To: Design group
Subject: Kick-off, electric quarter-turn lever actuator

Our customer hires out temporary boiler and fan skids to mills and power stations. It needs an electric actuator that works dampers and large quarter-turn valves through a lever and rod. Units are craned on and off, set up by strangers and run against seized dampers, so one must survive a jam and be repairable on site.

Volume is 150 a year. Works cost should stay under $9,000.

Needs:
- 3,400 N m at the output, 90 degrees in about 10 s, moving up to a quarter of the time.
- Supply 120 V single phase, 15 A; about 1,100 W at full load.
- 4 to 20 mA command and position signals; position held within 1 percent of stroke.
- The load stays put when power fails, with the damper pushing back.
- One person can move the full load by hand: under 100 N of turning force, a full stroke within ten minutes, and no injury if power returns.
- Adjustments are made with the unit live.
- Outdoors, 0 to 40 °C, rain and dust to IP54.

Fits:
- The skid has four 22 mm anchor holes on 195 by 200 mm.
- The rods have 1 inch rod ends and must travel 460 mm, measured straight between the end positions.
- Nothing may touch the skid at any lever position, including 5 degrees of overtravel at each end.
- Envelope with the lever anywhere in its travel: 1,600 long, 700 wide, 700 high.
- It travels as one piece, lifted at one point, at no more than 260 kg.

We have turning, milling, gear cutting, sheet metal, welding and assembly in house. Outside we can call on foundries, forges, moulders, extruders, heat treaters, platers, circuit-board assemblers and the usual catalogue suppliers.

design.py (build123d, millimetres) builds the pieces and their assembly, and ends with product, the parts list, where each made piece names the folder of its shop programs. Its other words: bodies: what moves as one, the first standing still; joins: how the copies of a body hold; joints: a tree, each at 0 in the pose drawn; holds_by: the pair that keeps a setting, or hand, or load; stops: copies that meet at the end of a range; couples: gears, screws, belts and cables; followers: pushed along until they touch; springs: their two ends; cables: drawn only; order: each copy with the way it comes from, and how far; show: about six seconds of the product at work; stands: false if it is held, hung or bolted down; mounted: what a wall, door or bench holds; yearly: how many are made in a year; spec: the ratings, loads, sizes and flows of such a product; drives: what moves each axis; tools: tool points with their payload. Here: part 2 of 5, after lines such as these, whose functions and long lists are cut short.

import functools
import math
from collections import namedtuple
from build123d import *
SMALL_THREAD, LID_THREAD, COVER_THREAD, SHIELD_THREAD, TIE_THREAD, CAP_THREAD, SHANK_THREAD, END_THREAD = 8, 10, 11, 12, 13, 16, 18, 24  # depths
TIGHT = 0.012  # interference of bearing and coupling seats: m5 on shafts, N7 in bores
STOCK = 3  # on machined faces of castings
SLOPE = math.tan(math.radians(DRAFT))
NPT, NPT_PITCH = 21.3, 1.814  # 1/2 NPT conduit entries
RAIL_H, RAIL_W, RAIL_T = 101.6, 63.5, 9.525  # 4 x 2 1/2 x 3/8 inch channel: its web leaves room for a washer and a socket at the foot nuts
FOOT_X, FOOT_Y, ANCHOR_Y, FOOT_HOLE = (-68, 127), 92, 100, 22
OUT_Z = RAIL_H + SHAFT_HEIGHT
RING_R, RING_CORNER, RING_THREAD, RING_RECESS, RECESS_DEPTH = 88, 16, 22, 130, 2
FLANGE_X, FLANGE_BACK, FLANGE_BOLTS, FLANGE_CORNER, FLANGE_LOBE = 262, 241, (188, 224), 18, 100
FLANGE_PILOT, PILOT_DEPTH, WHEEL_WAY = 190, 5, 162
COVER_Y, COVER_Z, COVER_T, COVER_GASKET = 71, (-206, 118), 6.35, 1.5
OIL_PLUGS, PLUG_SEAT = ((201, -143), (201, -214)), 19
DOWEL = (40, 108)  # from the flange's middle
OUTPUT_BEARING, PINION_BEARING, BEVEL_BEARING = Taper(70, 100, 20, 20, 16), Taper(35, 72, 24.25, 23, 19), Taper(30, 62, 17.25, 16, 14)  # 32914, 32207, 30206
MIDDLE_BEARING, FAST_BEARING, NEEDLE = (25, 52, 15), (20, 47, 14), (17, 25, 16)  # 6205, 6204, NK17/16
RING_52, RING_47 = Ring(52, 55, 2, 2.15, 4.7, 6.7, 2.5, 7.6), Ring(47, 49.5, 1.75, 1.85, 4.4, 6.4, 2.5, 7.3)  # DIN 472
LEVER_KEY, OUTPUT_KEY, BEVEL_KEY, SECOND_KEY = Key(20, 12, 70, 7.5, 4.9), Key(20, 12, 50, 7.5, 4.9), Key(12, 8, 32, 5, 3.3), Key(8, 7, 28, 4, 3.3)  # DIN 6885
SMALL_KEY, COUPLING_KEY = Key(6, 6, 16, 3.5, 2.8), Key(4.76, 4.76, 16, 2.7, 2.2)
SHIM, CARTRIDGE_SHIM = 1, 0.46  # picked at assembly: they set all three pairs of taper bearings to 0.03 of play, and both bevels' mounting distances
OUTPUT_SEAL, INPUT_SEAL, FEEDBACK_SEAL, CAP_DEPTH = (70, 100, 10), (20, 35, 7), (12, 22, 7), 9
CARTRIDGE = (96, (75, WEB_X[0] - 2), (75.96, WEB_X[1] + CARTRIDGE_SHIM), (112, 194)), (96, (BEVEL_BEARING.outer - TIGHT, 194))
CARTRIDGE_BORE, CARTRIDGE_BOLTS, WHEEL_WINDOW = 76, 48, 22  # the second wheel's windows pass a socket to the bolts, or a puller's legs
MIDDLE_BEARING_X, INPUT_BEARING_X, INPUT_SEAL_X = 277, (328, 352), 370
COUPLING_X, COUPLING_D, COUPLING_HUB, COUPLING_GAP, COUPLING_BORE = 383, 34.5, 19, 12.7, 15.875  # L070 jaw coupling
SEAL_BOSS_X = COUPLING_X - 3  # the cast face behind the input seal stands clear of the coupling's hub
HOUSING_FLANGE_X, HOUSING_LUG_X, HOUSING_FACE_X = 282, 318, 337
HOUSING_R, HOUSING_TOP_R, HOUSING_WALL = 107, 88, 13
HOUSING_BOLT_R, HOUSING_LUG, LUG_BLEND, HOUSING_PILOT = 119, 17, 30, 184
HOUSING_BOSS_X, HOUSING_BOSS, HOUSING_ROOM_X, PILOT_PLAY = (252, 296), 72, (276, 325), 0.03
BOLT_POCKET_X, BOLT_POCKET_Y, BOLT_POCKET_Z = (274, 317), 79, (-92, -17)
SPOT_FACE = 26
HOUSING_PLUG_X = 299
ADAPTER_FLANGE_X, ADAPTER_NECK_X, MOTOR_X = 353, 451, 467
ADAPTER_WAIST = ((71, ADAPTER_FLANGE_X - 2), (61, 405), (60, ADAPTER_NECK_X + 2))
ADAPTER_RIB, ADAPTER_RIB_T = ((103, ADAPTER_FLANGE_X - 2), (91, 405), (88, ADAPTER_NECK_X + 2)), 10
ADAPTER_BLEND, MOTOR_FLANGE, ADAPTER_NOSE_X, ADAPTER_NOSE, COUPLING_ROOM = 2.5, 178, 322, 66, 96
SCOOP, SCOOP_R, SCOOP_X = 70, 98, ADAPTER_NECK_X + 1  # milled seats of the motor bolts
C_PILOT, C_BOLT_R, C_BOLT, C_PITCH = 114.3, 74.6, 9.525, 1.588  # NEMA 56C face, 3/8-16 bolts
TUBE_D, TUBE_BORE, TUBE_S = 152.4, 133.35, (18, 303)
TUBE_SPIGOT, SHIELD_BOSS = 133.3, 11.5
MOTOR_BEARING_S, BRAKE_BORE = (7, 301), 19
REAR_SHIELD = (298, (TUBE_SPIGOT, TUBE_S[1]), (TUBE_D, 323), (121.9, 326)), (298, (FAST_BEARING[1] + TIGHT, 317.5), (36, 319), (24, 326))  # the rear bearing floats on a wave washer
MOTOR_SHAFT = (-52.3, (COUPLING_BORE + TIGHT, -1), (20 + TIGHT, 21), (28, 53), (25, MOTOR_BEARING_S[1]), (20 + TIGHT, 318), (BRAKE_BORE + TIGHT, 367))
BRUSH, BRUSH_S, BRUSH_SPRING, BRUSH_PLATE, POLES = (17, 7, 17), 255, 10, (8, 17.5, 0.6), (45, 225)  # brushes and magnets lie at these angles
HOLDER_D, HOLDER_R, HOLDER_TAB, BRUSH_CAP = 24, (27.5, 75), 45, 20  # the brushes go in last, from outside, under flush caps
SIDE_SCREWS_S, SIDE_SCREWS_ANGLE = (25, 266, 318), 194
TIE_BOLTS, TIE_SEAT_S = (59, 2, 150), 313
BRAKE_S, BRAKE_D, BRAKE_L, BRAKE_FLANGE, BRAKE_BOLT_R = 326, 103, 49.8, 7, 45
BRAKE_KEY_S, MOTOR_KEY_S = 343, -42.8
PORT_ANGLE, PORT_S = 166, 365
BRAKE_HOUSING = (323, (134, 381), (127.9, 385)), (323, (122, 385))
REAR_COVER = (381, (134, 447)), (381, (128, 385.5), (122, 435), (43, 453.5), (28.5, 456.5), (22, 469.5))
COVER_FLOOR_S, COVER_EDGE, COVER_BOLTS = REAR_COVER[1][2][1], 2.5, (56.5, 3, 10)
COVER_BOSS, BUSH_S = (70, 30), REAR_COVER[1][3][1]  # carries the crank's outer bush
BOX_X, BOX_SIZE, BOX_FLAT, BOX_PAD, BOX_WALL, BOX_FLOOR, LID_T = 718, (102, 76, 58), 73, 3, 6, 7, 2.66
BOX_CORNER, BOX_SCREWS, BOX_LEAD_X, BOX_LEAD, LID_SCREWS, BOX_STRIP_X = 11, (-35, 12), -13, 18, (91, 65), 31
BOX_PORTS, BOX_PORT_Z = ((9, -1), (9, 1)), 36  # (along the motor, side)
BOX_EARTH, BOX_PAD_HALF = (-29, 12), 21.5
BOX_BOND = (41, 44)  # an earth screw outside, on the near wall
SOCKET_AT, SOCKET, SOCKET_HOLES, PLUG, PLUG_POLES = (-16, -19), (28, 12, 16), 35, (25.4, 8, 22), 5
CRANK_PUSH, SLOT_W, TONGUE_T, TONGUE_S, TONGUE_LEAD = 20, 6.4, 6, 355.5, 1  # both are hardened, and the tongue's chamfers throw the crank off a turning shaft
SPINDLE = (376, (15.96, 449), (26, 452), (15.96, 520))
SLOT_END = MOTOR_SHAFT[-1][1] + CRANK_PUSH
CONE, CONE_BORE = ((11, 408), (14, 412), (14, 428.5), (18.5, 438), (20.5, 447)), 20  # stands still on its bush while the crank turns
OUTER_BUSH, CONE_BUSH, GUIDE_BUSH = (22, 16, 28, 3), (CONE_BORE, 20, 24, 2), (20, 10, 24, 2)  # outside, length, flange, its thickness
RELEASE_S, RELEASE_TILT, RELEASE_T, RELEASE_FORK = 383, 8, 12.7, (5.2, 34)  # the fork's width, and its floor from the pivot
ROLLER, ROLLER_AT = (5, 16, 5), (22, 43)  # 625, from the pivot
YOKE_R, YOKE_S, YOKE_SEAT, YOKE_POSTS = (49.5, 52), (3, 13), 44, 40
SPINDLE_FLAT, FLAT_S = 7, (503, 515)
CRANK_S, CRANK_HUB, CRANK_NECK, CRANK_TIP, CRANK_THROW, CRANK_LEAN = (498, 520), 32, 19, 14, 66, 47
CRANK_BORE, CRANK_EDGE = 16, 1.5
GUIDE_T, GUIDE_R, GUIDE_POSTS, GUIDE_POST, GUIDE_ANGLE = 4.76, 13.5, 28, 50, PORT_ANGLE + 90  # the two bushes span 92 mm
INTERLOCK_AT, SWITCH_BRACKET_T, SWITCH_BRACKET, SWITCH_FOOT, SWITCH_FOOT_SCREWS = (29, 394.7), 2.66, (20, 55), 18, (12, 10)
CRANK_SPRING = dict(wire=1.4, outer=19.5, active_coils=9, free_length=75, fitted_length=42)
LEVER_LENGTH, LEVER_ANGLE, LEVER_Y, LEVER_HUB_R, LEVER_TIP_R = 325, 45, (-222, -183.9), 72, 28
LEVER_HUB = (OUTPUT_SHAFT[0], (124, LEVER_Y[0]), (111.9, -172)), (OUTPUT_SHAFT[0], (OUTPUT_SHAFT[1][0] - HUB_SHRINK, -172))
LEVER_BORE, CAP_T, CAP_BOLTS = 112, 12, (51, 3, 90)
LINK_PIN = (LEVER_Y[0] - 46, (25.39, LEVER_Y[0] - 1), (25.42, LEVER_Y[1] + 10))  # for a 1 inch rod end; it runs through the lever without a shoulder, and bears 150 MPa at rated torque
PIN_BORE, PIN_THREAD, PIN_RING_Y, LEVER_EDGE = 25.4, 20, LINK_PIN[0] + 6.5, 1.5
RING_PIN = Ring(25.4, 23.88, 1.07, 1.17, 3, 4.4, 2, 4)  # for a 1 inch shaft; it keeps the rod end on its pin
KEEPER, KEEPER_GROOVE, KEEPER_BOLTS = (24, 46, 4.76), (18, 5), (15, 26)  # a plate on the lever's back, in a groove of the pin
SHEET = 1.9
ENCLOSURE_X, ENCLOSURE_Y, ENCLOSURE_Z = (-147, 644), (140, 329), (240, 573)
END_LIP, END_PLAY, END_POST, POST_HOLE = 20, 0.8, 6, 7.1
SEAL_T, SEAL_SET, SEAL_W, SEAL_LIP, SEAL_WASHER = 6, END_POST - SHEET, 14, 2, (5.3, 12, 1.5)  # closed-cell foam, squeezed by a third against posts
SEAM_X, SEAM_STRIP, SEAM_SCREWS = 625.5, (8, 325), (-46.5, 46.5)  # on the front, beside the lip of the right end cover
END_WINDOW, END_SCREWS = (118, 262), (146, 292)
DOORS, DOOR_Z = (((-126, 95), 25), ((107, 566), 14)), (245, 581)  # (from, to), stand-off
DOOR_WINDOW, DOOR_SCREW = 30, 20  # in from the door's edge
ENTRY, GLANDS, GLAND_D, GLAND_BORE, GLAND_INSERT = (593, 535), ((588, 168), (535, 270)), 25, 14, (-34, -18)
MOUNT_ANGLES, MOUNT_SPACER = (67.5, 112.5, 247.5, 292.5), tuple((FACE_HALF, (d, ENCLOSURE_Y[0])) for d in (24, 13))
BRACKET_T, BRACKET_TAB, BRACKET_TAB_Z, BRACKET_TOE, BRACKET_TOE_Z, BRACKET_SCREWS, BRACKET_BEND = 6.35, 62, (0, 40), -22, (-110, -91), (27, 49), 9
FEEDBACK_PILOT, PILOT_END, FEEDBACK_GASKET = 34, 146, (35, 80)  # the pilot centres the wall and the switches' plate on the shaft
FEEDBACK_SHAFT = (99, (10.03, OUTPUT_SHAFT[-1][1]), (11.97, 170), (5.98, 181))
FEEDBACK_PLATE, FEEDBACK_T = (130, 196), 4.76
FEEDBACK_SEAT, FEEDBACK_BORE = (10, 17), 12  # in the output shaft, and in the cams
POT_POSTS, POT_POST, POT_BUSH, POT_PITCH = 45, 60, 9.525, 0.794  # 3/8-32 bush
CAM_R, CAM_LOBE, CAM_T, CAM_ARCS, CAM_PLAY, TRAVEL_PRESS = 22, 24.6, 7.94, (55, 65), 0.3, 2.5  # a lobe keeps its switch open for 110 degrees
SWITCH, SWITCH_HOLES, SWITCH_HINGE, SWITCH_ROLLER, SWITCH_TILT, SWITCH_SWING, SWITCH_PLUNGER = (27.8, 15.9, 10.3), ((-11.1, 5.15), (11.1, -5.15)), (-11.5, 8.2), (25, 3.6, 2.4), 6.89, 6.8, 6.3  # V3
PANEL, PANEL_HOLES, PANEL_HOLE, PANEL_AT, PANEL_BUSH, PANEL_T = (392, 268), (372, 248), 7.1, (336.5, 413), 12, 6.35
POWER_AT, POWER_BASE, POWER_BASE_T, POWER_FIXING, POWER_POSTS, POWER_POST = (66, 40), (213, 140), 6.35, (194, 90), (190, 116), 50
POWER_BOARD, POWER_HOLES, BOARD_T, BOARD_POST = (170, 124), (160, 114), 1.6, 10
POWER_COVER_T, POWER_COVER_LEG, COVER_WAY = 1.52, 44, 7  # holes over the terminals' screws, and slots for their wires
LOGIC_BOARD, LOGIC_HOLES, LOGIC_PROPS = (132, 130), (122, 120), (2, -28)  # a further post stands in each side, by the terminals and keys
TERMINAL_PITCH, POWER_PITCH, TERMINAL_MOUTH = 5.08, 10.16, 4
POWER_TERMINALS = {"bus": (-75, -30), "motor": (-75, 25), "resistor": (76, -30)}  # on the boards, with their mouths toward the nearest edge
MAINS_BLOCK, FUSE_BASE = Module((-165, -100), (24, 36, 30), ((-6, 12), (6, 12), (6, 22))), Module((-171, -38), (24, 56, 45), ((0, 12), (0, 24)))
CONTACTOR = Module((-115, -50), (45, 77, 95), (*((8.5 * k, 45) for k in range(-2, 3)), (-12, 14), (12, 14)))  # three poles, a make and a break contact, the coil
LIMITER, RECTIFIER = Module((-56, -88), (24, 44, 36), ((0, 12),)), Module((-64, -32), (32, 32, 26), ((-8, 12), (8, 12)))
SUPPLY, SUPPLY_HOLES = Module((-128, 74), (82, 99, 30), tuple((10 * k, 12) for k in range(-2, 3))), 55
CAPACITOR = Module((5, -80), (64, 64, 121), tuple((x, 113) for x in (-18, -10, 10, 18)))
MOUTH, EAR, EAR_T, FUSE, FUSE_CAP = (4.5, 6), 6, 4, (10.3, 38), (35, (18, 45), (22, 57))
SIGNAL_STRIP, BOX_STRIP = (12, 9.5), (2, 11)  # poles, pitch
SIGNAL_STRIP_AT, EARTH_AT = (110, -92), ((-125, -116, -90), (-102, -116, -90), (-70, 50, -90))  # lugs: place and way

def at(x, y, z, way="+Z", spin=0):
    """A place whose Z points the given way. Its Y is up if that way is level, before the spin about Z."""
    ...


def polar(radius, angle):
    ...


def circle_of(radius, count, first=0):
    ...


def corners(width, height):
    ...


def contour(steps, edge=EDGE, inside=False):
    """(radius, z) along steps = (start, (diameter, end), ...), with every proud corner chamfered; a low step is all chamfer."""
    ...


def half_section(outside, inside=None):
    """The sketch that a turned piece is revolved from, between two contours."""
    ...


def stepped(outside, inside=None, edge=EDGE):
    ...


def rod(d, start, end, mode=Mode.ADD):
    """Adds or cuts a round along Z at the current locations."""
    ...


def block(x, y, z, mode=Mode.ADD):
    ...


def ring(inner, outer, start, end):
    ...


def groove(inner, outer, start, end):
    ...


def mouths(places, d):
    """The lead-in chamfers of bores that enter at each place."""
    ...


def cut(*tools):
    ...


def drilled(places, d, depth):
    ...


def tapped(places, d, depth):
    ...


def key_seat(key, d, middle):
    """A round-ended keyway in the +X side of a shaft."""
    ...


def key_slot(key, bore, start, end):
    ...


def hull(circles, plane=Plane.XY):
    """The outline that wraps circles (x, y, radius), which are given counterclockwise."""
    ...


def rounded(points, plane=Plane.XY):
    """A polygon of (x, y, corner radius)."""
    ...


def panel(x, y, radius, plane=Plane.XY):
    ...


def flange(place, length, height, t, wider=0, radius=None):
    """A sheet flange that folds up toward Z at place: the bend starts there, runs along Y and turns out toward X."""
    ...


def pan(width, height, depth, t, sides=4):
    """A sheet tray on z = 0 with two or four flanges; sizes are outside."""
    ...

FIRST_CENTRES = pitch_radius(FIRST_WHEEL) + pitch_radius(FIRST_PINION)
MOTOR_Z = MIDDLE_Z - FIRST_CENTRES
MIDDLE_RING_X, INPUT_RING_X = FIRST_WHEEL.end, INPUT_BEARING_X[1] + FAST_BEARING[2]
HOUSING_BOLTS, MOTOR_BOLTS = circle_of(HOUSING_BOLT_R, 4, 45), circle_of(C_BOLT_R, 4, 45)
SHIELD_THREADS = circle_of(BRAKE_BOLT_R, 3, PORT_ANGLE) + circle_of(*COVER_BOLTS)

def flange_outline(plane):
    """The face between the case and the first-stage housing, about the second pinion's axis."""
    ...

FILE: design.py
def make_flat_ring(inner, outer, t, holes=()):
    with BuildPart() as flat:
        rod(outer, 0, t)
        drilled([at(0, 0, t)], inner, t)
        if holes:
            drilled([at(*p, t) for p in holes], 9, t)
    return flat.part


def make_cartridge_shim():
    return make_flat_ring(CARTRIDGE_BORE + 0.5, CARTRIDGE[0][-1][0], CARTRIDGE_SHIM, circle_of(CARTRIDGE_BOLTS, 4, 45))


# ---------------------------------------------------------------- First-stage housing and adapter: Z is the motor's axis, Y is up, both are parted on x = 0
def slab(outline, start, end):
    """A cast flange of that outline whose two faces are drafted; start and end hold at its rim."""
    half = outline.bounding_box().max.X
    with BuildPart() as piece:
        extrude(rounded([(-half - 1, start, 0), (0, start - (half + 1) * SLOPE, 0), (half + 1, start, 0), (half + 1, end, 0), (0, end + (half + 1) * SLOPE, 0), (-half - 1, end, 0)], Plane.XZ), 300, both=True)
        extrude(outline, 600, dir=(0, 0, 1), mode=Mode.INTERSECT)
    return piece.part


def lugged_outline():
    """A round flange with four blended lugs; above and below, they are bridged so that the pattern draws."""
    near, far = HOUSING_LUG + LUG_BLEND, HOUSING_R + LUG_BLEND
    blend = polar(far, 45 - math.degrees(math.acos((far ** 2 + HOUSING_BOLT_R ** 2 - near ** 2) / (2 * far * HOUSING_BOLT_R))))
    lug, square = HOUSING_BOLTS[0], 45 + math.degrees(math.acos((HOUSING_R - HOUSING_LUG) / HOUSING_BOLT_R))
    toward = lambda a, b, by: Vector(*a) + (Vector(*b) - Vector(*a)).normalized() * by
    with BuildSketch() as outline:
        with BuildLine():
            side = RadiusArc((HOUSING_R, 0), toward((0, 0), blend, HOUSING_R), -HOUSING_R)
            hollow = RadiusArc(side @ 1, toward(lug, blend, HOUSING_LUG), LUG_BLEND)
            tip = RadiusArc(hollow @ 1, Vector(*lug) + Vector(*polar(HOUSING_LUG, square)), -HOUSING_LUG)
            bridge = Line(tip @ 1, polar(HOUSING_R, square))
            RadiusArc(bridge @ 1, (0, HOUSING_R), -HOUSING_R)
            mirror(about=Plane.YZ)
            mirror(about=Plane.XZ)
        make_face()
    return outline.sketch


def egg(inset):
    return hull([(0, 0, HOUSING_R - inset), (0, FIRST_CENTRES, HOUSING_TOP_R - inset)])


@functools.cache
def housing_casting():
    with BuildPart() as casting:
        add(slab(flange_outline(Plane((0, FIRST_CENTRES, 0))), FLANGE_X - STOCK, HOUSING_FLANGE_X))
        add(slab(egg(1), HOUSING_FLANGE_X - 10, HOUSING_FACE_X - 6))
        add(slab(lugged_outline(), HOUSING_LUG_X, HOUSING_FACE_X + STOCK))
        for p in HOUSING_BOLTS[:2]:
            with Locations(p):
                rod(2 * HOUSING_LUG - 4, HOUSING_FLANGE_X - 5, HOUSING_LUG_X + 5)
        with Locations((0, FIRST_CENTRES)):
            add(slab(disc_outline(FLANGE_PILOT + 2 * STOCK), FLANGE_X - PILOT_DEPTH - STOCK, FLANGE_X))
            add(slab(disc_outline(HOUSING_BOSS), HOUSING_BOSS_X[0] - STOCK, FLANGE_X))
    return casting.part


@functools.cache
def housing_core():
    """The first stage's room with its prints."""
    with BuildPart() as core:
        extrude(hull([(0, -20, BOLT_POCKET_Y - 8), (0, FIRST_CENTRES, HOUSING_TOP_R - HOUSING_WALL - 2)], Plane.XY.offset(HOUSING_ROOM_X[0])), HOUSING_ROOM_X[1] - HOUSING_ROOM_X[0] - 4)
        fillet(core.faces().filter_by(Plane.XY).edges(), 4)
        with Locations((0, FIRST_CENTRES)):
            rod(HOUSING_BOSS, HOUSING_ROOM_X[0] - 1, HOUSING_BOSS_X[1], Mode.SUBTRACT)
            rod(MIDDLE_BEARING[1] - 2 * STOCK - 2, HOUSING_BOSS_X[0] - 40, HOUSING_BOSS_X[1] + 1)
        extrude(hull([(0, -20, BOLT_POCKET_Y - 10.5), (0, 18, BOLT_POCKET_Y - 10.5)], Plane.XY.offset(HOUSING_ROOM_X[1] - 12)), 13)
        rod(HOUSING_PILOT - 2 * STOCK, HOUSING_ROOM_X[1], HOUSING_FACE_X + 50)
    return core.part


def bolt_pocket(side):
    return panel(BOLT_POCKET_Z, BOLT_POCKET_X, 6, Plane.YZ.offset(side * BOLT_POCKET_Y))


def make_housing():
    bolts = [(x, FIRST_CENTRES + y) for x, y in corners(*FLANGE_BOLTS)]
    with BuildPart() as housing:
        add(housing_casting())
        add(housing_core(), mode=Mode.SUBTRACT)
        # the face toward the case, with its pilot and the bearing seat
        with Locations((0, FIRST_CENTRES)):
            rod(500, HOUSING_BOSS_X[0] - 10, HOUSING_BOSS_X[0], Mode.SUBTRACT)
            add(ring(FLANGE_PILOT - PILOT_PLAY, 500, FLANGE_X - 20, FLANGE_X), mode=Mode.SUBTRACT)
            add(ring(HOUSING_BOSS + 1, 500, FLANGE_X - 20, FLANGE_X - PILOT_DEPTH), mode=Mode.SUBTRACT)
            rod(MIDDLE_BEARING[1] - TIGHT, HOUSING_BOSS_X[0], MIDDLE_BEARING_X + MIDDLE_BEARING[2], Mode.SUBTRACT)
            rod(RING_52.groove, MIDDLE_BEARING_X - RING_52.slot, MIDDLE_BEARING_X, Mode.SUBTRACT)
        cut(mouths([at(0, FIRST_CENTRES, HOUSING_BOSS_X[0], "-Z")], MIDDLE_BEARING[1]))
        drilled([at(*p, FLANGE_X, "-Z") for p in bolts[1::2]], 13.5, HOUSING_FLANGE_X - FLANGE_X + 3)
        drilled([at(*p, FLANGE_X, "-Z") for p in bolts[::2]], 13.5, BOLT_POCKET_X[0] - FLANGE_X + 1)
        drilled([at(DOWEL[0], FIRST_CENTRES + DOWEL[1], FLANGE_X, "-Z")], 8, HOUSING_FLANGE_X - FLANGE_X + 3)
        drilled([at(*OIL_WAY, FLANGE_X - 12, "-Z")], 14, 34)
        # the face toward the adapter
        rod(500, HOUSING_FACE_X, HOUSING_FACE_X + 10, Mode.SUBTRACT)
        rod(HOUSING_PILOT, HOUSING_FACE_X - PILOT_DEPTH - 1, HOUSING_FACE_X, Mode.SUBTRACT)
        cut(mouths([at(0, 0, HOUSING_FACE_X)], HOUSING_PILOT))
        tapped([at(*p, HOUSING_FACE_X) for p in HOUSING_BOLTS], 12, RING_THREAD)
        drilled([at(*p, HOUSING_FLANGE_X + 4) for p in bolts[1::2]], SPOT_FACE, 5)
        # the sides
        for side in (-1, 1):
            extrude(bolt_pocket(side), 50, dir=(side, 0, 0), mode=Mode.SUBTRACT)
        drilled([at(-HOUSING_R - 2, 0, HOUSING_PLUG_X, "-X")], PLUG_SEAT, 5)
        drilled([at(-HOUSING_R, 0, HOUSING_PLUG_X, "-X")], 12, 44)
    return housing.part


def arc_section(points, plane):
    """From the axis out to an arc through three (radius, z)."""
    with BuildSketch(plane) as section:
        with BuildLine():
            ThreePointArc(*points)
            Polyline(points[-1], (0, points[-1][1]), (0, points[0][1]), points[0])
        make_face()
    return section.sketch


def disc_outline(d):
    with BuildSketch() as outline:
        Circle(d / 2)
    return outline.sketch


@functools.cache
def adapter_casting():
    tip, root = ADAPTER_RIB_T / 2, ADAPTER_RIB_T / 2 + 1.5
    with BuildPart() as ribs:
        revolve(arc_section(ADAPTER_RIB, Plane.XZ), Axis.Z)
        with BuildSketch() as cross:
            Polygon((-110, -tip), (0, -root - 1.5), (110, -tip), (110, tip), (0, root + 1.5), (-110, tip), align=None)
            Rectangle(ADAPTER_RIB_T, 220)
        extrude(amount=600, mode=Mode.INTERSECT)
    flanges = slab(lugged_outline(), HOUSING_FACE_X - STOCK, ADAPTER_FLANGE_X), slab(disc_outline(MOTOR_FLANGE + 2 * STOCK), ADAPTER_NECK_X - 0.5, MOTOR_X + STOCK)
    with BuildPart() as casting:
        waist = revolve(arc_section(ADAPTER_WAIST, Plane.XZ), Axis.Z)
        add([ribs.part, *flanges])
        fillet(new_edges(waist, ribs.part, *flanges, combined=casting.part), ADAPTER_BLEND)
        add(slab(disc_outline(HOUSING_PILOT + 2 * STOCK), HOUSING_FACE_X - PILOT_DEPTH - STOCK, HOUSING_FACE_X))
        add(slab(disc_outline(ADAPTER_NOSE + 2 * STOCK), ADAPTER_NOSE_X - STOCK, HOUSING_FACE_X))
    return casting.part


@functools.cache
def adapter_core():
    """The coupling's room with its prints."""
    with BuildPart() as core:
        rod(COUPLING_ROOM, SEAL_BOSS_X, MOTOR_X + 50)
        revolve(stepped((ADAPTER_FLANGE_X + 2, (COUPLING_ROOM, MOTOR_X)), (ADAPTER_FLANGE_X + 2, (ADAPTER_NOSE, MOTOR_X)), 4), Axis.Z)
        rod(22, ADAPTER_NOSE_X, INPUT_SEAL_X + 20)
        rod(FAST_BEARING[1] - 2 * STOCK, ADAPTER_NOSE_X - 35, INPUT_RING_X - STOCK)
    return core.part


def adapter_cuts():
    """What the lathe leaves: the outside and the bore from the reducer's end, and the bore from the motor's."""
    nose = (ADAPTER_NOSE_X, (ADAPTER_NOSE, HOUSING_FACE_X - PILOT_DEPTH), (HOUSING_PILOT - 0.1, HOUSING_FACE_X), (290, HOUSING_FACE_X + 1))
    bore = (ADAPTER_NOSE_X, (FAST_BEARING[1] - TIGHT, INPUT_RING_X), (42, INPUT_SEAL_X), (INPUT_SEAL[1], INPUT_SEAL_X + INPUT_SEAL[2]), (28, INPUT_SEAL_X + 16))
    return contour(nose)[:-2], contour(bore, inside=True)[:-1], contour((MOTOR_X - 9, (COUPLING_ROOM - 2, MOTOR_X - 4), (C_PILOT + 0.05, MOTOR_X)), inside=True)[3:]


def make_adapter():
    nose, bore, register = adapter_cuts()
    with BuildPart() as adapter:
        add(adapter_casting())
        add(adapter_core(), mode=Mode.SUBTRACT)
        revolve(half_section([(0, ADAPTER_NOSE_X - 10), (150, ADAPTER_NOSE_X - 10), (150, HOUSING_FACE_X)], [(0, ADAPTER_NOSE_X), *nose[:-1]]), Axis.Z, mode=Mode.SUBTRACT)
        revolve(half_section(bore), Axis.Z, mode=Mode.SUBTRACT)
        revolve(half_section(register), Axis.Z, mode=Mode.SUBTRACT)
        rod(RING_47.groove, INPUT_BEARING_X[0] - RING_47.slot, INPUT_BEARING_X[0], Mode.SUBTRACT)
        rod(300, MOTOR_X, MOTOR_X + 10, Mode.SUBTRACT)
        groove(MOTOR_FLANGE, 220, ADAPTER_NECK_X - 4, MOTOR_X)
        drilled([at(*p, HOUSING_FACE_X, "-Z") for p in HOUSING_BOLTS], 13.5, 20)
        drilled([at(*p, ADAPTER_FLANGE_X + 4) for p in HOUSING_BOLTS], SPOT_FACE, 5)
        drilled([at(*p, MOTOR_X) for p in MOTOR_BOLTS], 10.5, 17)
        drilled([at(*p, SCOOP_X) for p in circle_of(SCOOP_R, 4, 45)], SCOOP, 4)
    return adapter.part


# ---------------------------------------------------------------- Motor
def shield_outline():
    with BuildSketch() as outline:
        Circle(TUBE_D / 2)
        with Locations(*MOTOR_BOLTS):
            Circle(SHIELD_BOSS)
        fillet([v for v in outline.vertices() if abs(math.hypot(v.X, v.Y) - TUBE_D / 2) < 0.01 and abs(v.Y) > 1], 7)
    return outline.sketch


FRONT_SHIELD = (-3, (C_PILOT - 0.05, 0), (2 * (C_BOLT_R + SHIELD_BOSS) + 2, TUBE_S[0]), (TUBE_SPIGOT, 23)), (-3, (22, MOTOR_BEARING_S[0] - 1), (36, MOTOR_BEARING_S[0]), (FAST_BEARING[1] - TIGHT, 23))


def make_front_shield():
    with BuildPart() as shield:
        revolve(stepped(*FRONT_SHIELD), Axis.Z)
        extrude(shield_outline(), 30, both=True, mode=Mode.INTERSECT)
        drilled([at(*p, TUBE_S[0]) for p in MOTOR_BOLTS], C_BOLT, TUBE_S[0])
        tapped([at(*p, FRONT_SHIELD[0][-1][1]) for p in circle_of(*TIE_BOLTS)], 6, TIE_THREAD)
    return shield.part


def on_tube(s, angle):
    return Rot(0, 0, angle) * at(TUBE_D / 2, 0, s, "+X")


def make_motor_tube():
    s = BOX_X - MOTOR_X
    with BuildPart() as tube:
        revolve(stepped((TUBE_S[0], (TUBE_D, TUBE_S[1])), (TUBE_S[0], (TUBE_BORE, TUBE_S[1]))), Axis.Z)
        block((-40, 40), (BOX_FLAT, TUBE_D), (s - BOX_SIZE[0] / 2 - 1, TUBE_S[1]), Mode.SUBTRACT)
        drilled([at(0, BOX_FLAT, s + BOX_LEAD_X, "+Y")], BOX_LEAD, 12)
        drilled([at(0, BOX_FLAT, s + x, "+Y") for x in BOX_SCREWS], 5, 12)
        drilled([on_tube(BRUSH_S, angle) for angle in POLES], HOLDER_D, 15)
        drilled([on_tube(z, SIDE_SCREWS_ANGLE) for z in SIDE_SCREWS_S[:2]], 3, 12)
    return tube.part


def make_rear_shield():
    with BuildPart() as shield:
        revolve(stepped(*REAR_SHIELD), Axis.Z)
        drilled([at(*p, BRAKE_S) for p in circle_of(*TIE_BOLTS)], 6.6, 30)
        drilled([at(*p, BRAKE_S) for p in circle_of(*TIE_BOLTS)], 11, BRAKE_S - TIE_SEAT_S)
        tapped([at(*p, BRAKE_S) for p in SHIELD_THREADS], 5, SHIELD_THREAD)
        tapped([on_tube(SIDE_SCREWS_S[2], SIDE_SCREWS_ANGLE)], 3, SMALL_THREAD)
    return shield.part


def make_motor_shaft():
    end = MOTOR_SHAFT[-1][1]
    with BuildPart() as shaft:
        revolve(stepped(MOTOR_SHAFT), Axis.Z)
        key_seat(COUPLING_KEY, COUPLING_BORE, MOTOR_KEY_S)
        key_seat(SMALL_KEY, MOTOR_SHAFT[-1][0], BRAKE_KEY_S)
        for side in (-1, 1):
            flank = [(TONGUE_T / 2, TONGUE_S), (TONGUE_T / 2, end - TONGUE_LEAD), (TONGUE_T / 2 - TONGUE_LEAD, end), (BRAKE_BORE, end), (BRAKE_BORE, TONGUE_S)]
            extrude(rounded([(side * x, z, 0) for x, z in flank], Plane.XZ), BRAKE_BORE, both=True, mode=Mode.SUBTRACT)
    return shaft.part


def make_brake_housing():
    with BuildPart() as housing:
        revolve(stepped(*BRAKE_HOUSING), Axis.Z)
        drilled([at(BRAKE_HOUSING[0][1][0] / 2, 0, PORT_S, "+X")], NPT, 12)
    return housing.part


def rear_cover_outside():
    (start, (d, end)) = REAR_COVER[0]
    return [*contour(REAR_COVER[0])[:2], (d / 2, end - COVER_EDGE), (d / 2 - COVER_EDGE, end), (COVER_BOSS[0] / 2, end), (COVER_BOSS[1] / 2, REAR_COVER[1][-1][1])]


def switch_under(radius, press):
    """Where a switch stands, from the axis of a cam of that radius that lies over its roller and presses its lever by so many degrees."""
    roller = Rot(0, 0, SWITCH_TILT - press) * Pos(*SWITCH_ROLLER[:2])
    return Pos(-SWITCH_HINGE[0] - roller.position.X, -SWITCH_HINGE[1] - roller.position.Y - radius - SWITCH_ROLLER[2])


def holes_of(place, holes):
    return [tuple((place * Pos(*p)).position)[:2] for p in holes]


INTERLOCK = Rot(0, 0, PORT_ANGLE) * Plane((INTERLOCK_AT[0], SWITCH[2] / 2, INTERLOCK_AT[1]), (0, 0, 1), (0, -1, 0)).location  # its roller runs along the cone
BRACKET_END, BRACKET_Y = COVER_FLOOR_S - INTERLOCK_AT[1], -2
FOOT_HOLES = [at(BRACKET_END, BRACKET_Y + side * SWITCH_FOOT_SCREWS[1] / 2, SWITCH_FOOT_SCREWS[0], "-X") for side in (-1, 1)]
FOOT_THREADS = [INTERLOCK * Pos(0, 0, SWITCH[2]) * place for place in FOOT_HOLES]
TRAVEL_SWITCH = Rot(0, 0, 90) * switch_under(CAM_R + CAM_PLAY, 0)


def make_rear_cover():
    with BuildPart() as cover:
        revolve(half_section(rear_cover_outside(), contour(REAR_COVER[1], inside=True)), Axis.Z)
        drilled([at(*p, REAR_COVER[0][1][1]) for p in circle_of(*COVER_BOLTS)], 5.5, REAR_COVER[0][1][1] - COVER_FLOOR_S)
        tapped([at(*p, COVER_FLOOR_S, "-Z") for p in circle_of(GUIDE_POSTS, 2, GUIDE_ANGLE)], 5, LID_THREAD)
        tapped(FOOT_THREADS, 4, SMALL_THREAD)
    return cover.part


def box_outline(inset=0, radius=4):
    return panel((inset - BOX_SIZE[0] / 2, BOX_SIZE[0] / 2 - inset), (inset - BOX_SIZE[1] / 2, BOX_SIZE[1] / 2 - inset), radius)


SOCKET_SCREWS = [(SOCKET_AT[0] + side * SOCKET_HOLES / 2, SOCKET_AT[1]) for side in (-1, 1)]

def make_terminal_box():
    with BuildPart() as box:
        extrude(box_outline(), BOX_SIZE[2])
        extrude(box_outline(BOX_WALL, BOX_CORNER).moved(Pos(0, 0, BOX_FLOOR)), BOX_SIZE[2], mode=Mode.SUBTRACT)
        tapped([at(*p, BOX_SIZE[2]) for p in corners(*LID_SCREWS)], 4, LID_THREAD)
        drilled([at(BOX_LEAD_X, 0, BOX_FLOOR)], BOX_LEAD, BOX_FLOOR)
        drilled([at(x, 0, BOX_FLOOR) for x in BOX_SCREWS], 5.5, BOX_FLOOR)
        drilled([at(BOX_STRIP_X, y, BOX_FLOOR) for y in strip_holes(BOX_STRIP)], 3, BOX_FLOOR)
        drilled([at(*p, BOX_FLOOR) for p in SOCKET_SCREWS], 3, BOX_FLOOR)
        drilled([at(*BOX_EARTH, BOX_FLOOR)], 5, BOX_FLOOR)
        drilled([at(BOX_BOND[0], -BOX_SIZE[1] / 2, BOX_BOND[1], "-Y")], 4, 14)
        drilled([at(x, side * BOX_SIZE[1] / 2, BOX_PORT_Z, "+Y" if side > 0 else "-Y") for x, side in BOX_PORTS], NPT, BOX_WALL)
    return box.part


def make_box_lid(t=LID_T):
    with BuildPart() as lid:
        extrude(box_outline(), t)
        drilled([at(*p, t) for p in corners(*LID_SCREWS)], 4.5, t)
    return lid.part


def make_lid_gasket():
    with BuildPart() as gasket:
        add(make_box_lid(COVER_GASKET))
        extrude(box_outline(BOX_WALL, BOX_CORNER), COVER_GASKET, mode=Mode.SUBTRACT)
    return gasket.part


def make_box_pad():
    with BuildPart() as pad:
        extrude(panel((-BOX_SIZE[0] / 2 + 2, BOX_SIZE[0] / 2 - 2), (-BOX_PAD_HALF, BOX_PAD_HALF), 4), BOX_PAD)
        drilled([at(BOX_LEAD_X, 0, BOX_PAD)], BOX_LEAD, BOX_PAD)
        drilled([at(x, 0, BOX_PAD) for x in BOX_SCREWS], 5.5, BOX_PAD)
    return pad.part


# ---------------------------------------------------------------- Hand crank
def make_spindle():
    with BuildPart() as spindle:
        revolve(stepped(SPINDLE), Axis.Z)
        block((-SLOT_W / 2, SLOT_W / 2), (-10, 10), (SPINDLE[0], SLOT_END), Mode.SUBTRACT)
        block((-10, -SPINDLE_FLAT), (-10, 10), FLAT_S, Mode.SUBTRACT)
    return spindle.part


CONE_INSIDE = (CONE[0][1], (CONE_BORE, CONE[-1][1]))


def make_release_cone():
    with BuildPart() as cone:
        revolve(half_section(CONE, contour(CONE_INSIDE, 0.3, True)), Axis.Z)
    return cone.part


def crank_outline():
    with BuildSketch() as outline:
        add(hull([(0, 0, CRANK_NECK), (CRANK_THROW, 0, CRANK_TIP)]))
        Circle(CRANK_HUB)
        fillet([v for v in outline.vertices() if 10 < v.X < CRANK_HUB - 1], 7)
    return outline.sketch


def make_crank_arm():
    t = CRANK_S[1] - CRANK_S[0]
    with BuildPart() as arm:
        extrude(crank_outline(), t)
        chamfer(arm.faces().filter_by(Plane.XY).edges(), CRANK_EDGE)
        drilled([at(0, 0, t)], CRANK_BORE, t)
        cut(mouths([at(0, 0, 0, "-Z")], CRANK_BORE))
        drilled([at(CRANK_THROW, 0, t)], 8.5, t)
        drilled([at(-CRANK_HUB, 0, t / 2, "-X")], 8, CRANK_HUB - 4)
    return arm.part


def make_spindle_guide():
    with BuildPart() as guide:
        extrude(hull([(GUIDE_POSTS, 0, 7), (0, 0, GUIDE_R), (-GUIDE_POSTS, 0, 7), (0, -0.01, GUIDE_R)]), GUIDE_T)
        drilled([at(0, 0, GUIDE_T)], GUIDE_BUSH[0], GUIDE_T)
        drilled([at(x, 0, GUIDE_T) for x in (-GUIDE_POSTS, GUIDE_POSTS)], 5.3, GUIDE_T)
    return guide.part


def make_switch_bracket():
    """Lies on the interlock switch, in its coordinates, with a foot on the cover's floor."""
    (width, length), t = SWITCH_BRACKET, SWITCH_BRACKET_T
    with BuildPart() as bracket:
        block((BRACKET_END - length, BRACKET_END - 2 * t), (BRACKET_Y - width / 2, BRACKET_Y + width / 2), (0, t))
        flange(Pos(BRACKET_END - 2 * t, BRACKET_Y), width, SWITCH_FOOT, t)
        drilled([at(*p, t) for p in SWITCH_HOLES], 3, t)
        drilled([place * Pos(0, 0, t) for place in FOOT_HOLES], 4.5, t)
    return bracket.part


def release_outline():
    (x, y), r = ROLLER_AT, 6
    return rounded([(YOKE_SEAT, YOKE_S[0], 0), (YOKE_SEAT, YOKE_S[1], 0), (x + 5, y + r, 5), (x - r, y + r, 5), (x - r, y - r, 5), (30, YOKE_S[0], 4)])


def make_release_arm():
    """Stands on the brake's yoke, with the pivot at the origin and Y along the motor. Its roller runs up the cone."""
    width, floor = RELEASE_FORK
    with BuildPart() as arm:
        extrude(release_outline(), RELEASE_T)
        block((0, YOKE_SEAT), (floor, 60), ((RELEASE_T - width) / 2, (RELEASE_T + width) / 2), Mode.SUBTRACT)
        drilled([at(*ROLLER_AT, RELEASE_T)], ROLLER[0], RELEASE_T)
        tapped([at(YOKE_SEAT, middle(YOKE_S), RELEASE_T / 2, "+X")], 4, SMALL_THREAD + 1)
    return arm.part


def make_crank_spring():
    with BuildPart() as spring:
        rod(CRANK_SPRING["outer"], 0, CRANK_SPRING["fitted_length"])
        rod(CRANK_SPRING["outer"] - 2 * CRANK_SPRING["wire"], 0, CRANK_SPRING["fitted_length"], Mode.SUBTRACT)
    return spring.part


# ---------------------------------------------------------------- Lever
KEEPER_X, KEEPER_HOLES = LEVER_LENGTH - KEEPER_GROOVE[0] / 2 - 0.3, [(KEEPER_BOLTS[0], side * KEEPER_BOLTS[1] / 2) for side in (-1, 1)]


def lever_outline():
    return hull([(0, 0, LEVER_HUB_R), (LEVER_LENGTH, 0, LEVER_TIP_R)])


def make_lever():
    t = LEVER_Y[1] - LEVER_Y[0]
    with BuildPart() as lever:
        extrude(lever_outline(), t)
        chamfer(lever.faces().sort_by(Axis.Z)[0].edges(), LEVER_EDGE)
        drilled([at(0, 0, t)], LEVER_BORE, t)
        drilled([at(LEVER_LENGTH, 0, t)], PIN_BORE, t)
        tapped([at(KEEPER_X - x, y, t) for x, y in KEEPER_HOLES], 6, TIE_THREAD)
        cut(mouths([at(0, 0, 0, "-Z")], LEVER_BORE), mouths([at(LEVER_LENGTH, 0, 0, "-Z")], PIN_BORE))
    return lever.part


def make_lever_hub():
    with BuildPart() as hub:
        revolve(stepped(*LEVER_HUB), Axis.Z)
        with PolarLocations(0, 2):
            key_slot(LEVER_KEY, LEVER_HUB[1][1][0], LEVER_HUB[0][0], LEVER_HUB[0][-1][1])
        tapped([at(*p, LEVER_HUB[0][0], "-Z") for p in circle_of(*CAP_BOLTS)], 8, CAP_THREAD)
    return hub.part


HUB_CAP = (0, (LEVER_HUB[0][1][0], CAP_T)), (0, (13.5, CAP_T))


def make_hub_cap():
    with BuildPart() as cap:
        revolve(stepped(*HUB_CAP), Axis.Z)
        drilled([at(*p, CAP_T) for p in circle_of(*CAP_BOLTS)], 9, CAP_T)
    return cap.part


def make_link_pin():
    with BuildPart() as pin:
        revolve(stepped(LINK_PIN, edge=1), Axis.Z)
        groove(RING_PIN.groove, 30, PIN_RING_Y, PIN_RING_Y + RING_PIN.slot)
        groove(KEEPER_GROOVE[0], 30, LEVER_Y[1] - 0.1, LEVER_Y[1] - 0.1 + KEEPER_GROOVE[1])
        tapped([at(0, 0, LINK_PIN[0], "-Z")], 12, PIN_THREAD)
    return pin.part


def make_keeper():
    with BuildPart() as keeper:
        extrude(panel((0, KEEPER[0]), (-KEEPER[1] / 2, KEEPER[1] / 2), 3), KEEPER[2])
        drilled([at(*p, KEEPER[2]) for p in KEEPER_HOLES], 6.6, KEEPER[2])
    return keeper.part


# ---------------------------------------------------------------- Enclosure: its sheets lie on z = 0, with Y up and X to the right as seen from the doors
def middle(span):
    return (span[0] + span[1]) / 2


def size(span):
    return span[1] - span[0]


def on_wall(x, z):
    """A place on the product, in the coordinates of the enclosure's front or back sheet."""
    return middle(ENCLOSURE_X) - x, z - middle(ENCLOSURE_Z)


FOOT_SPAN, GUSSET = size(FOOT_X), (RAIL_W - RAIL_T - 1, RAIL_H - 2 * RAIL_T)
OIL_WAY = (0, -8)
BRACKET_X = SCOOP_X - BRACKET_T
MOUNT_HOLES = [polar(RING_R, a) for a in MOUNT_ANGLES]
SEAM_HOLES = [on_wall(SEAM_X, middle(ENCLOSURE_Z) + z) for z in SEAM_SCREWS]
END_WALL = size(ENCLOSURE_Y) - 2 * SHEET, size(ENCLOSURE_Z) - 2 * SHEET


def make_enclosure():
    with BuildPart() as body:
        pan(size(ENCLOSURE_X), size(ENCLOSURE_Z), size(ENCLOSURE_Y) - SHEET, SHEET, 2)
        drilled([at(*on_wall(0, OUT_Z), SHEET)], FEEDBACK_PILOT + 0.5, SHEET)
        drilled([at(*on_wall(x, OUT_Z + z), SHEET) for x, z in MOUNT_HOLES], 13.5, SHEET)
        drilled([at(*on_wall(*ENTRY), SHEET)], 22, SHEET)
        drilled([at(*p, SHEET) for p in SEAM_HOLES], 3, SHEET)
        drilled([at(*on_wall(BRACKET_X + x, OUT_Z + MOTOR_Z + middle(BRACKET_TAB_Z)), SHEET) for x in BRACKET_SCREWS], 7, SHEET)
        drilled([at(*on_wall(x, ENCLOSURE_Z[0]), y - ENCLOSURE_Y[0], "-Y") for x, y in GLANDS], GLAND_D + 0.4, SHEET)
    return body.part


def make_seam_strip():
    with BuildPart() as strip:
        extrude(centred(*SEAM_STRIP, 0), SHEET)
        drilled([at(0, y, SHEET) for y in SEAM_SCREWS], 3.4, SHEET)
    return strip.part


def door_screws(span):
    """About the door's middle."""
    width, height = size(span) - 2 * DOOR_SCREW, size(DOOR_Z) - 2 * DOOR_SCREW
    return corners(width, height) + ([(0, -height / 2), (0, height / 2)] if width > height else [])


def centred(width, height, radius):
    return panel((-width / 2, width / 2), (-height / 2, height / 2), radius)


def door_seat(span, inset=0):
    return centred(size(span) + 2 * (SEAL_LIP - inset), size(DOOR_Z) + 2 * (SEAL_LIP - inset), 4 if inset else 2)


def make_back_wall():
    with BuildPart() as wall:
        extrude(centred(size(ENCLOSURE_X), size(ENCLOSURE_Z), 0), SHEET)
        for span, _ in DOORS:
            place = Pos(*on_wall(middle(span), middle(DOOR_Z)))
            extrude(door_seat(span).moved(place), SHEET)
            extrude(centred(size(span) - 2 * DOOR_WINDOW, size(DOOR_Z) - 2 * DOOR_WINDOW, 12).moved(place), SHEET, mode=Mode.SUBTRACT)
            drilled([place * at(*p, SHEET) for p in door_screws(span)], POST_HOLE, SHEET)
    return wall.part


def make_end_wall():
    with BuildPart() as wall:
        extrude(centred(*END_WALL, SHEET + 0.2), SHEET)
        extrude(centred(*END_WINDOW, 12), SHEET, mode=Mode.SUBTRACT)
        drilled([at(*p, SHEET) for p in corners(*END_SCREWS)], POST_HOLE, SHEET)
    return wall.part


def make_end_cover():
    over = 2 * (END_PLAY + SHEET)
    with BuildPart() as cover:
        pan(size(ENCLOSURE_Y) + over, size(ENCLOSURE_Z) + over, END_LIP, SHEET)
        drilled([at(*p, SHEET) for p in corners(*END_SCREWS)], 5.5, SHEET)
    return cover.part


def make_end_gasket():
    with BuildPart() as gasket:
        extrude(centred(END_WALL[0] - 4, END_WALL[1] - 4, 6), SEAL_T)
        extrude(centred(*END_WINDOW, 12), SEAL_T, mode=Mode.SUBTRACT)
        drilled([at(*p, SEAL_T) for p in corners(*END_SCREWS)], POST_HOLE + 0.5, SEAL_T)
    return gasket.part


def make_door(span, post):
    with BuildPart() as door:
        pan(size(span), size(DOOR_Z), post - SEAL_SET, SHEET)  # its corners are welded shut before painting, and drawn as folded
        drilled([at(*p, SHEET) for p in door_screws(span)], 5.5, SHEET)
    return door.part


def make_door_gasket(span):
    with BuildPart() as gasket:
        extrude(door_seat(span), SEAL_T)
        extrude(door_seat(span, SEAL_W), SEAL_T, mode=Mode.SUBTRACT)
    return gasket.part


def make_bracket(tapped_holes=True):
    """Ties the enclosure to the motor flange. Z is the motor's axis, Y is up."""
    wall, toe, t = ENCLOSURE_Y[0] - BRACKET_T - BRACKET_BEND, BRACKET_TOE + BRACKET_T + BRACKET_BEND, BRACKET_T
    with BuildPart() as bracket:
        extrude(rounded([(wall, BRACKET_TAB_Z[1], 0), (wall - 12, BRACKET_TAB_Z[1], 10), (70, 66, 10), (40, 66, 6), (40, 52, 4), (52, 41, 4), (95, 36, 8), (95, -36, 8), (52, -41, 4), (40, -52, 4),
                         (38, BRACKET_TOE_Z[1], 3), (toe, BRACKET_TOE_Z[1], 0), (toe, BRACKET_TOE_Z[0], 0), (60, BRACKET_TOE_Z[0], 20), (wall - 8, -45, 20), (wall - 8, BRACKET_TAB_Z[0], 3), (wall, BRACKET_TAB_Z[0], 0)]), t, dir=(0, 0, 1))
        flange(at(wall, middle(BRACKET_TAB_Z), 0), size(BRACKET_TAB_Z), BRACKET_TAB, t, radius=BRACKET_BEND)
        flange(at(toe, middle(BRACKET_TOE_Z), 0, spin=180), size(BRACKET_TOE_Z), BRACKET_TAB - 4, t, radius=BRACKET_BEND)
        drilled([at(*p, t) for p in MOTOR_BOLTS if p[0] > 0], 10.5, t)
        if tapped_holes:
            drilled([at(ENCLOSURE_Y[0], middle(BRACKET_TAB_Z), z, "+X") for z in BRACKET_SCREWS], 6, t)
    return bracket.part


# ---------------------------------------------------------------- Feedback unit and amplifier
def make_feedback_shaft():
    with BuildPart() as shaft:
        revolve(stepped(FEEDBACK_SHAFT), Axis.Z)
    return shaft.part


def cam_outline():
    top, foot = CAM_ARCS
    with BuildSketch() as outline:
        with BuildLine():
            ThreePointArc(polar(CAM_LOBE, -top), (CAM_LOBE, 0), polar(CAM_LOBE, top))
            ThreePointArc(polar(CAM_R, foot), (-CAM_R, 0), polar(CAM_R, -foot))
            for side in (-1, 1):
                Line(polar(CAM_LOBE, side * top), polar(CAM_R, side * foot))
        make_face()
    return outline.sketch


def make_cam(tapped_hole=True):
    with BuildPart() as cam:
        extrude(cam_outline(), CAM_T)
        drilled([at(0, 0, CAM_T)], FEEDBACK_BORE, CAM_T)
        if tapped_hole:
            drilled([at(-CAM_R, 0, CAM_T / 2, "-X")], 4, CAM_R - 3)
    return cam.part


def feedback_threads():
    return [(p, 3) for p in holes_of(TRAVEL_SWITCH, SWITCH_HOLES)] + [(p, 4) for p in circle_of(POT_POSTS, 2, 90)]


def make_feedback_plate():
    with BuildPart() as plate:
        extrude(centred(*FEEDBACK_PLATE, 10), FEEDBACK_T)
        drilled([at(0, 0, FEEDBACK_T)], FEEDBACK_PILOT, FEEDBACK_T)
        drilled([at(*p, FEEDBACK_T) for p in MOUNT_HOLES], 13.5, FEEDBACK_T)
        for p, d in feedback_threads():
            drilled([at(*p, FEEDBACK_T)], d, FEEDBACK_T)
    return plate.part


def make_pot_bridge():
    with BuildPart() as bridge:
        extrude(centred(30, 2 * POT_POSTS + 16, 5), SHEET)
        drilled([at(0, 0, SHEET)], POT_BUSH + 0.3, SHEET)
        drilled([at(*p, SHEET) for p in circle_of(POT_POSTS, 2, 90)], 4.5, SHEET)
    return bridge.part


def strip_holes(strip):
    return [side * (strip[0] + 1) * strip[1] / 2 for side in (-1, 1)]


def moved(places, by):
    return [(x + by[0], y + by[1]) for x, y in places]


PANEL_FIXING = [(x, y) for x in (-PANEL_HOLES[0] / 2, PANEL_HOLES[0] / 2) for y in (-PANEL_HOLES[1] / 2, 0, PANEL_HOLES[1] / 2)]
BOARD_POSTS = corners(*POWER_HOLES)
LOGIC_POSTS = corners(*LOGIC_HOLES) + [p for side in (-1, 1) for p in ((LOGIC_PROPS[0], side * LOGIC_HOLES[1] / 2), (side * LOGIC_HOLES[0] / 2, LOGIC_PROPS[1]))]
POWER_SCREWS = [(x, y + side * POWER_PITCH / 2) for x, y in POWER_TERMINALS.values() for side in (-1, 1)]
SUPPLY_SCREWS = moved([(0, -SUPPLY_HOLES / 2), (0, SUPPLY_HOLES / 2)], SUPPLY.place)
STRIP_SCREWS = moved([(u, 0) for u in strip_holes(SIGNAL_STRIP)], SIGNAL_STRIP_AT)


def ears(module):
    return circle_of(module.size[0] / 2 + EAR, 2, 90 * (module is CAPACITOR))


EAR_SCREWS = [p for module in (MAINS_BLOCK, FUSE_BASE, CONTACTOR, LIMITER, CAPACITOR) for p in moved(ears(module), module.place)]


def panel_threads():
    return [(p, 4) for p in moved(corners(*POWER_FIXING), POWER_AT) + EAR_SCREWS] + [(p, 3) for p in STRIP_SCREWS] + [(p[:2], 5) for p in (RECTIFIER.place, *EARTH_AT)]


def make_panel():
    with BuildPart() as plate:
        extrude(centred(*PANEL, 4), PANEL_T)
        drilled([at(*p, PANEL_T) for p in PANEL_FIXING], PANEL_HOLE, PANEL_T)
        drilled([at(*p, PANEL_T) for p in SUPPLY_SCREWS], 3.4, PANEL_T)
        for p, d in panel_threads():
            drilled([at(*p, PANEL_T)], d, PANEL_T)
    return plate.part


def power_base_threads():
    return [(p, 4) for p in corners(*POWER_POSTS)] + [(p, 3) for p in BOARD_POSTS]


def make_power_base():
    with BuildPart() as base:
        extrude(centred(*POWER_BASE, 5), POWER_BASE_T)
        drilled([at(*p, POWER_BASE_T) for p in corners(*POWER_FIXING)], 4.5, POWER_BASE_T)
        for p, d in power_base_threads():
            drilled([at(*p, POWER_BASE_T)], d, POWER_BASE_T)
    return base.part


def make_power_cover():
    """Upside down: the boards' Y is its -Y."""
    wires = POWER_POST + POWER_COVER_T - BOARD_POST - BOARD_T - TERMINAL_MOUTH - 2
    with BuildPart() as cover:
        pan(*POWER_BASE, POWER_COVER_LEG, POWER_COVER_T)
        for places, d in ((corners(*POWER_POSTS), 4.5), (LOGIC_POSTS, 4.2), (POWER_SCREWS, COVER_WAY)):
            drilled([at(x, -y, POWER_COVER_T) for x, y in places], d, POWER_COVER_T)
        for x, y in POWER_SCREWS:
            with BuildSketch(Plane.YZ.offset(math.copysign(POWER_BASE[0] / 2, x))):
                with Locations((-y, POWER_COVER_LEG)):
                    SlotCenterToCenter(2 * (POWER_COVER_LEG - wires), COVER_WAY, rotation=90)
            extrude(amount=2 * POWER_COVER_T, both=True, mode=Mode.SUBTRACT)
    return cover.part


def make_board(sizes, holes):
    with BuildPart() as board:
        extrude(centred(*sizes, 0), BOARD_T)
        drilled([at(*p, BOARD_T) for p in holes], 3.2, BOARD_T)
    return board.part


# ---------------------------------------------------------------- Bought parts
HEXAGONS = {5: (8, 3.5, 4.7), 6: (10, 4, 5.2), 8: (13, 5.3, 6.8), C_BOLT: (14.3, 6, 8.3), 10: (16, 6.4, 8.4), 12: (18, 7.5, 10.8), 20: (30, 12.5, 18)}  # flats, head, nut
CAP_HEADS = {3: (5.5, 2.5), 4: (7, 3), 5: (8.5, 4), 6: (10, 5), 8: (13, 6)}  # head, key
PAN_HEADS = {3: (5.6, 2.4), 4: (8, 3.1), 5: (9.5, 3.7), 6: (12, 4.6)}
WASHERS = {8: (8.4, 16, 1.6), 12: (13, 24, 2.5), 20: (21, 37, 3)}


def hexagon(flats, start, end):
    with BuildPart() as prism:
        with BuildSketch(Plane.XY.offset(start)):
            RegularPolygon(flats / 2, 6, major_radius=False)
        extrude(amount=end - start)
        revolve(stepped((start, (flats * 1.16, end)), edge=min(0.07 * flats, (end - start) / 3)), Axis.Z, mode=Mode.INTERSECT)
    return prism.part


def shank(d, length):
    revolve(half_section([(d / 2 - 0.08 * d, -length), (d / 2, 0.08 * d - length), (d / 2, 0)]), Axis.Z)


def make_bolt(d, length):
    with BuildPart() as bolt:
        add(hexagon(HEXAGONS[d][0], 0, HEXAGONS[d][1]))
        shank(d, length)
    return bolt.part


def make_cap_screw(d, length):
    with BuildPart() as screw:
        rod(CAP_HEADS[d][0], 0, d)
        shank(d, length)
        cut(hexagon(CAP_HEADS[d][1], 0.45 * d, d + 1))
    return screw.part


def make_pan_screw(d, length):
    head, high = PAN_HEADS[d]
    with BuildPart() as screw:
        rod(head, 0, high)
        fillet(screw.edges().sort_by(Axis.Z)[-1], 0.55 * high)
        shank(d, length)
        with Locations(at(0, 0, high), at(0, 0, high, spin=90)):
            Box(0.5 * head, 0.2 * d, high, mode=Mode.SUBTRACT)
    return screw.part


def make_set_screw(d, length):
    with BuildPart() as screw:
        shank(d, length)
        cut(hexagon(d / 2, -0.5 * d, 1))
    return screw.part


def make_nut(d, flats=None, high=None):
    with BuildPart() as nut:
        add(hexagon(flats or HEXAGONS[d][0], 0, high or HEXAGONS[d][2]))
        rod(d, 0, 30, Mode.SUBTRACT)
    return nut.part


def make_lock_nut():
    """M8, with its nylon ring on top."""
    with BuildPart() as nut:
        add(make_nut(8))
        revolve(half_section([(6.1, 6.8), (6.1, 8.3), (5.2, 9.2)], [(4, 6.8), (4, 9.2)]), Axis.Z)
    return nut.part


def make_washer(d):
    return ring(*WASHERS[d][:2], 0, WASHERS[d][2])


def make_pin(d, length):
    with BuildPart() as pin:
        revolve(stepped((0, (d, length))), Axis.Z)
    return pin.part


def make_post(d, flats, length, stud=0):
    """A hexagon stand-off, tapped at its top; a stud below makes it male-female."""
    with BuildPart() as post:
        add(hexagon(flats, 0, length))
        shank(d, stud)
        rod(d, length - min(length - 2, 10), length, Mode.SUBTRACT)
    return post.part


def make_key(key, square=False):
    """It lies along Z on the floor of a keyway in the +X side of a shaft."""
    with BuildPart() as piece:
        with BuildSketch(Plane.YZ):
            Rectangle(key.width, key.length) if square else SlotOverall(key.length, key.width, rotation=90)
        extrude(amount=key.height)
    return piece.part


def roller_cone(bearing):
    """A taper bearing's roller diameter, and its radius and lean at the middle of the bearing's width."""
    return 0.225 * (bearing.outer - bearing.bore), (bearing.bore + bearing.outer) / 4, 12


def raceway(bearing, z, side):
    roller, middle_r, lean = roller_cone(bearing)
    return middle_r + side * roller / 2 / math.cos(math.radians(lean)) + (z - bearing.width / 2) * math.tan(math.radians(lean))


def make_cup(bearing):
    """The outer ring, with its back on z = 0."""
    with BuildPart() as cup:
        revolve(half_section(contour((0, (bearing.outer, bearing.cup))), [(raceway(bearing, z, 1) + 0.04, z) for z in (0, bearing.cup)]), Axis.Z)
    return cup.part


def make_cone(bearing):
    """The inner ring with its rollers, with its back at the bearing's width."""
    roller, middle_r, lean = roller_cone(bearing)
    start, back = bearing.width - bearing.cone, bearing.width
    low, high = back / 2 - 0.33 * bearing.cone, back / 2 + 0.33 * bearing.cone
    with BuildPart() as cone:
        revolve(half_section([(raceway(bearing, start, -1) + 0.3, start), (raceway(bearing, high + 1, -1) + 0.3, high + 1), (raceway(bearing, high, -1) + 0.3 * roller, high + 1), (raceway(bearing, high, -1) + 0.3 * roller, back)],
                             contour((start, (bearing.bore, back)), 0.3, True)), Axis.Z)
        with PolarLocations(middle_r, int(5.2 * middle_r / roller)):
            with Locations((0, 0, back / 2)):
                Cylinder(roller / 2, high - low, rotation=(0, lean, 0))
    return cone.part


def make_inner_ring(bearing):
    bore, outer, width = bearing
    with BuildPart() as piece:
        revolve(stepped((0, (bore + 0.32 * (outer - bore), width)), (0, (bore, width)), 0.3), Axis.Z)
    return piece.part


def make_outer_ring(bearing):
    bore, outer, width = bearing
    with BuildPart() as piece:
        revolve(stepped((0, (outer, width)), (0, (bore + 0.32 * (outer - bore) + 0.6, width)), 0.3), Axis.Z)
    return piece.part


def make_needle_bearing():
    """It has no inner ring: its needles run on the hardened shaft."""
    with BuildPart() as piece:
        revolve(stepped((0, (NEEDLE[1], NEEDLE[2])), (0, (NEEDLE[0] + 0.02, NEEDLE[2])), 0.3), Axis.Z)
    return piece.part


def make_bore_circlip(clip):
    """Drawn sprung into its groove, with the gap at -Y."""
    outer = clip.groove / 2
    reach, across = outer - clip.lug + clip.hole, clip.gap / 2 + clip.hole
    turn = math.asin(across / reach)
    with BuildPart() as piece:
        with BuildSketch() as flat:
            Circle(outer + clip.band)
            with Locations((0, -0.2 * clip.band)):
                Circle(outer - 0.8 * clip.band, mode=Mode.SUBTRACT)
            with Locations(Rot(0, 0, math.degrees(turn)) * Pos(-clip.gap / 4, -outer)):
                Rectangle(2 * clip.hole + clip.gap / 2, 2 * clip.lug)
            mirror(about=Plane.YZ)
            Circle(outer, mode=Mode.INTERSECT)
            Rectangle(clip.gap, 2 * outer, align=(Align.CENTER, Align.MAX), mode=Mode.SUBTRACT)
            fillet(flat.vertices(), 0.2 * clip.band)
            with Locations(*[(side * across, -reach * math.cos(turn)) for side in (-1, 1)]):
                Circle(clip.hole / 2, mode=Mode.SUBTRACT)
        extrude(amount=clip.thick)
    return piece.part


def make_shaft_circlip(clip):
    inner, across = clip.groove / 2, clip.gap / 2 + clip.lug / 2
    down = math.sqrt((inner + clip.lug - clip.hole) ** 2 - across ** 2)
    with BuildPart() as piece:
        with BuildSketch() as flat:
            with Locations((0, 0.2 * clip.band)):
                Circle(inner + 0.8 * clip.band)
            with Locations((-across, -0.6 * inner), (across, -0.6 * inner)):
                Rectangle(clip.lug, inner + clip.lug, align=(Align.CENTER, Align.MAX))
            Circle(inner + clip.lug, mode=Mode.INTERSECT)
            Circle(inner, mode=Mode.SUBTRACT)
            Rectangle(clip.gap, inner + 2 * clip.lug, align=(Align.CENTER, Align.MAX), mode=Mode.SUBTRACT)
            fillet(flat.vertices(), 0.15 * clip.band)
            with Locations((-across, -down), (across, -down)):
                Circle(clip.hole / 2, mode=Mode.SUBTRACT)
        extrude(amount=clip.thick)
    return piece.part


def make_seal(seal):
    """A lip seal with its air side on z = 0."""
    r, h, w = seal[0] / 2, (seal[1] - seal[0]) / 2, seal[2]
    case = [(0.93, 0), (1, 0.1), (1, 0.9), (0.93, 1), (0.76, 1), (0.72, 0.95), (0.72, 0.28)]
    lip = [(0.3, 0.28), (0.25, 0.42), (0.3, 0.56), (0.41, 0.66), (0.3, 0.76), (0.36, 0.88), (0.23, 0.95), (0, 0.72), (0.205, 0.28), (0.22, 0)]
    with BuildPart() as piece:
        with BuildSketch(Plane.XZ):
            with BuildLine():
                Polyline(*[(r + a * h, b * w) for a, b in case], *[(r + a * w, b * w) for a, b in lip], close=True)
            make_face()
        revolve(axis=Axis.Z)
    return piece.part


def make_bore_cap():
    with BuildPart() as cap:
        revolve(stepped((0, (PINION_BEARING.outer, CAP_DEPTH))), Axis.Z)
        rod(PINION_BEARING.outer - 6, 2, CAP_DEPTH, Mode.SUBTRACT)
    return cap.part


def make_thread_plug():
    with BuildPart() as plug:
        revolve(stepped((-8, (12, 0), (13.5, 1)), edge=0.4), Axis.Z)
        rod(6, -5, 1, Mode.SUBTRACT)
    return plug.part


def make_oil_plug():
    with BuildPart() as plug:
        rod(17, 0, 3)
        shank(12, 12)
        cut(hexagon(6, -4, 4))
    return plug.part
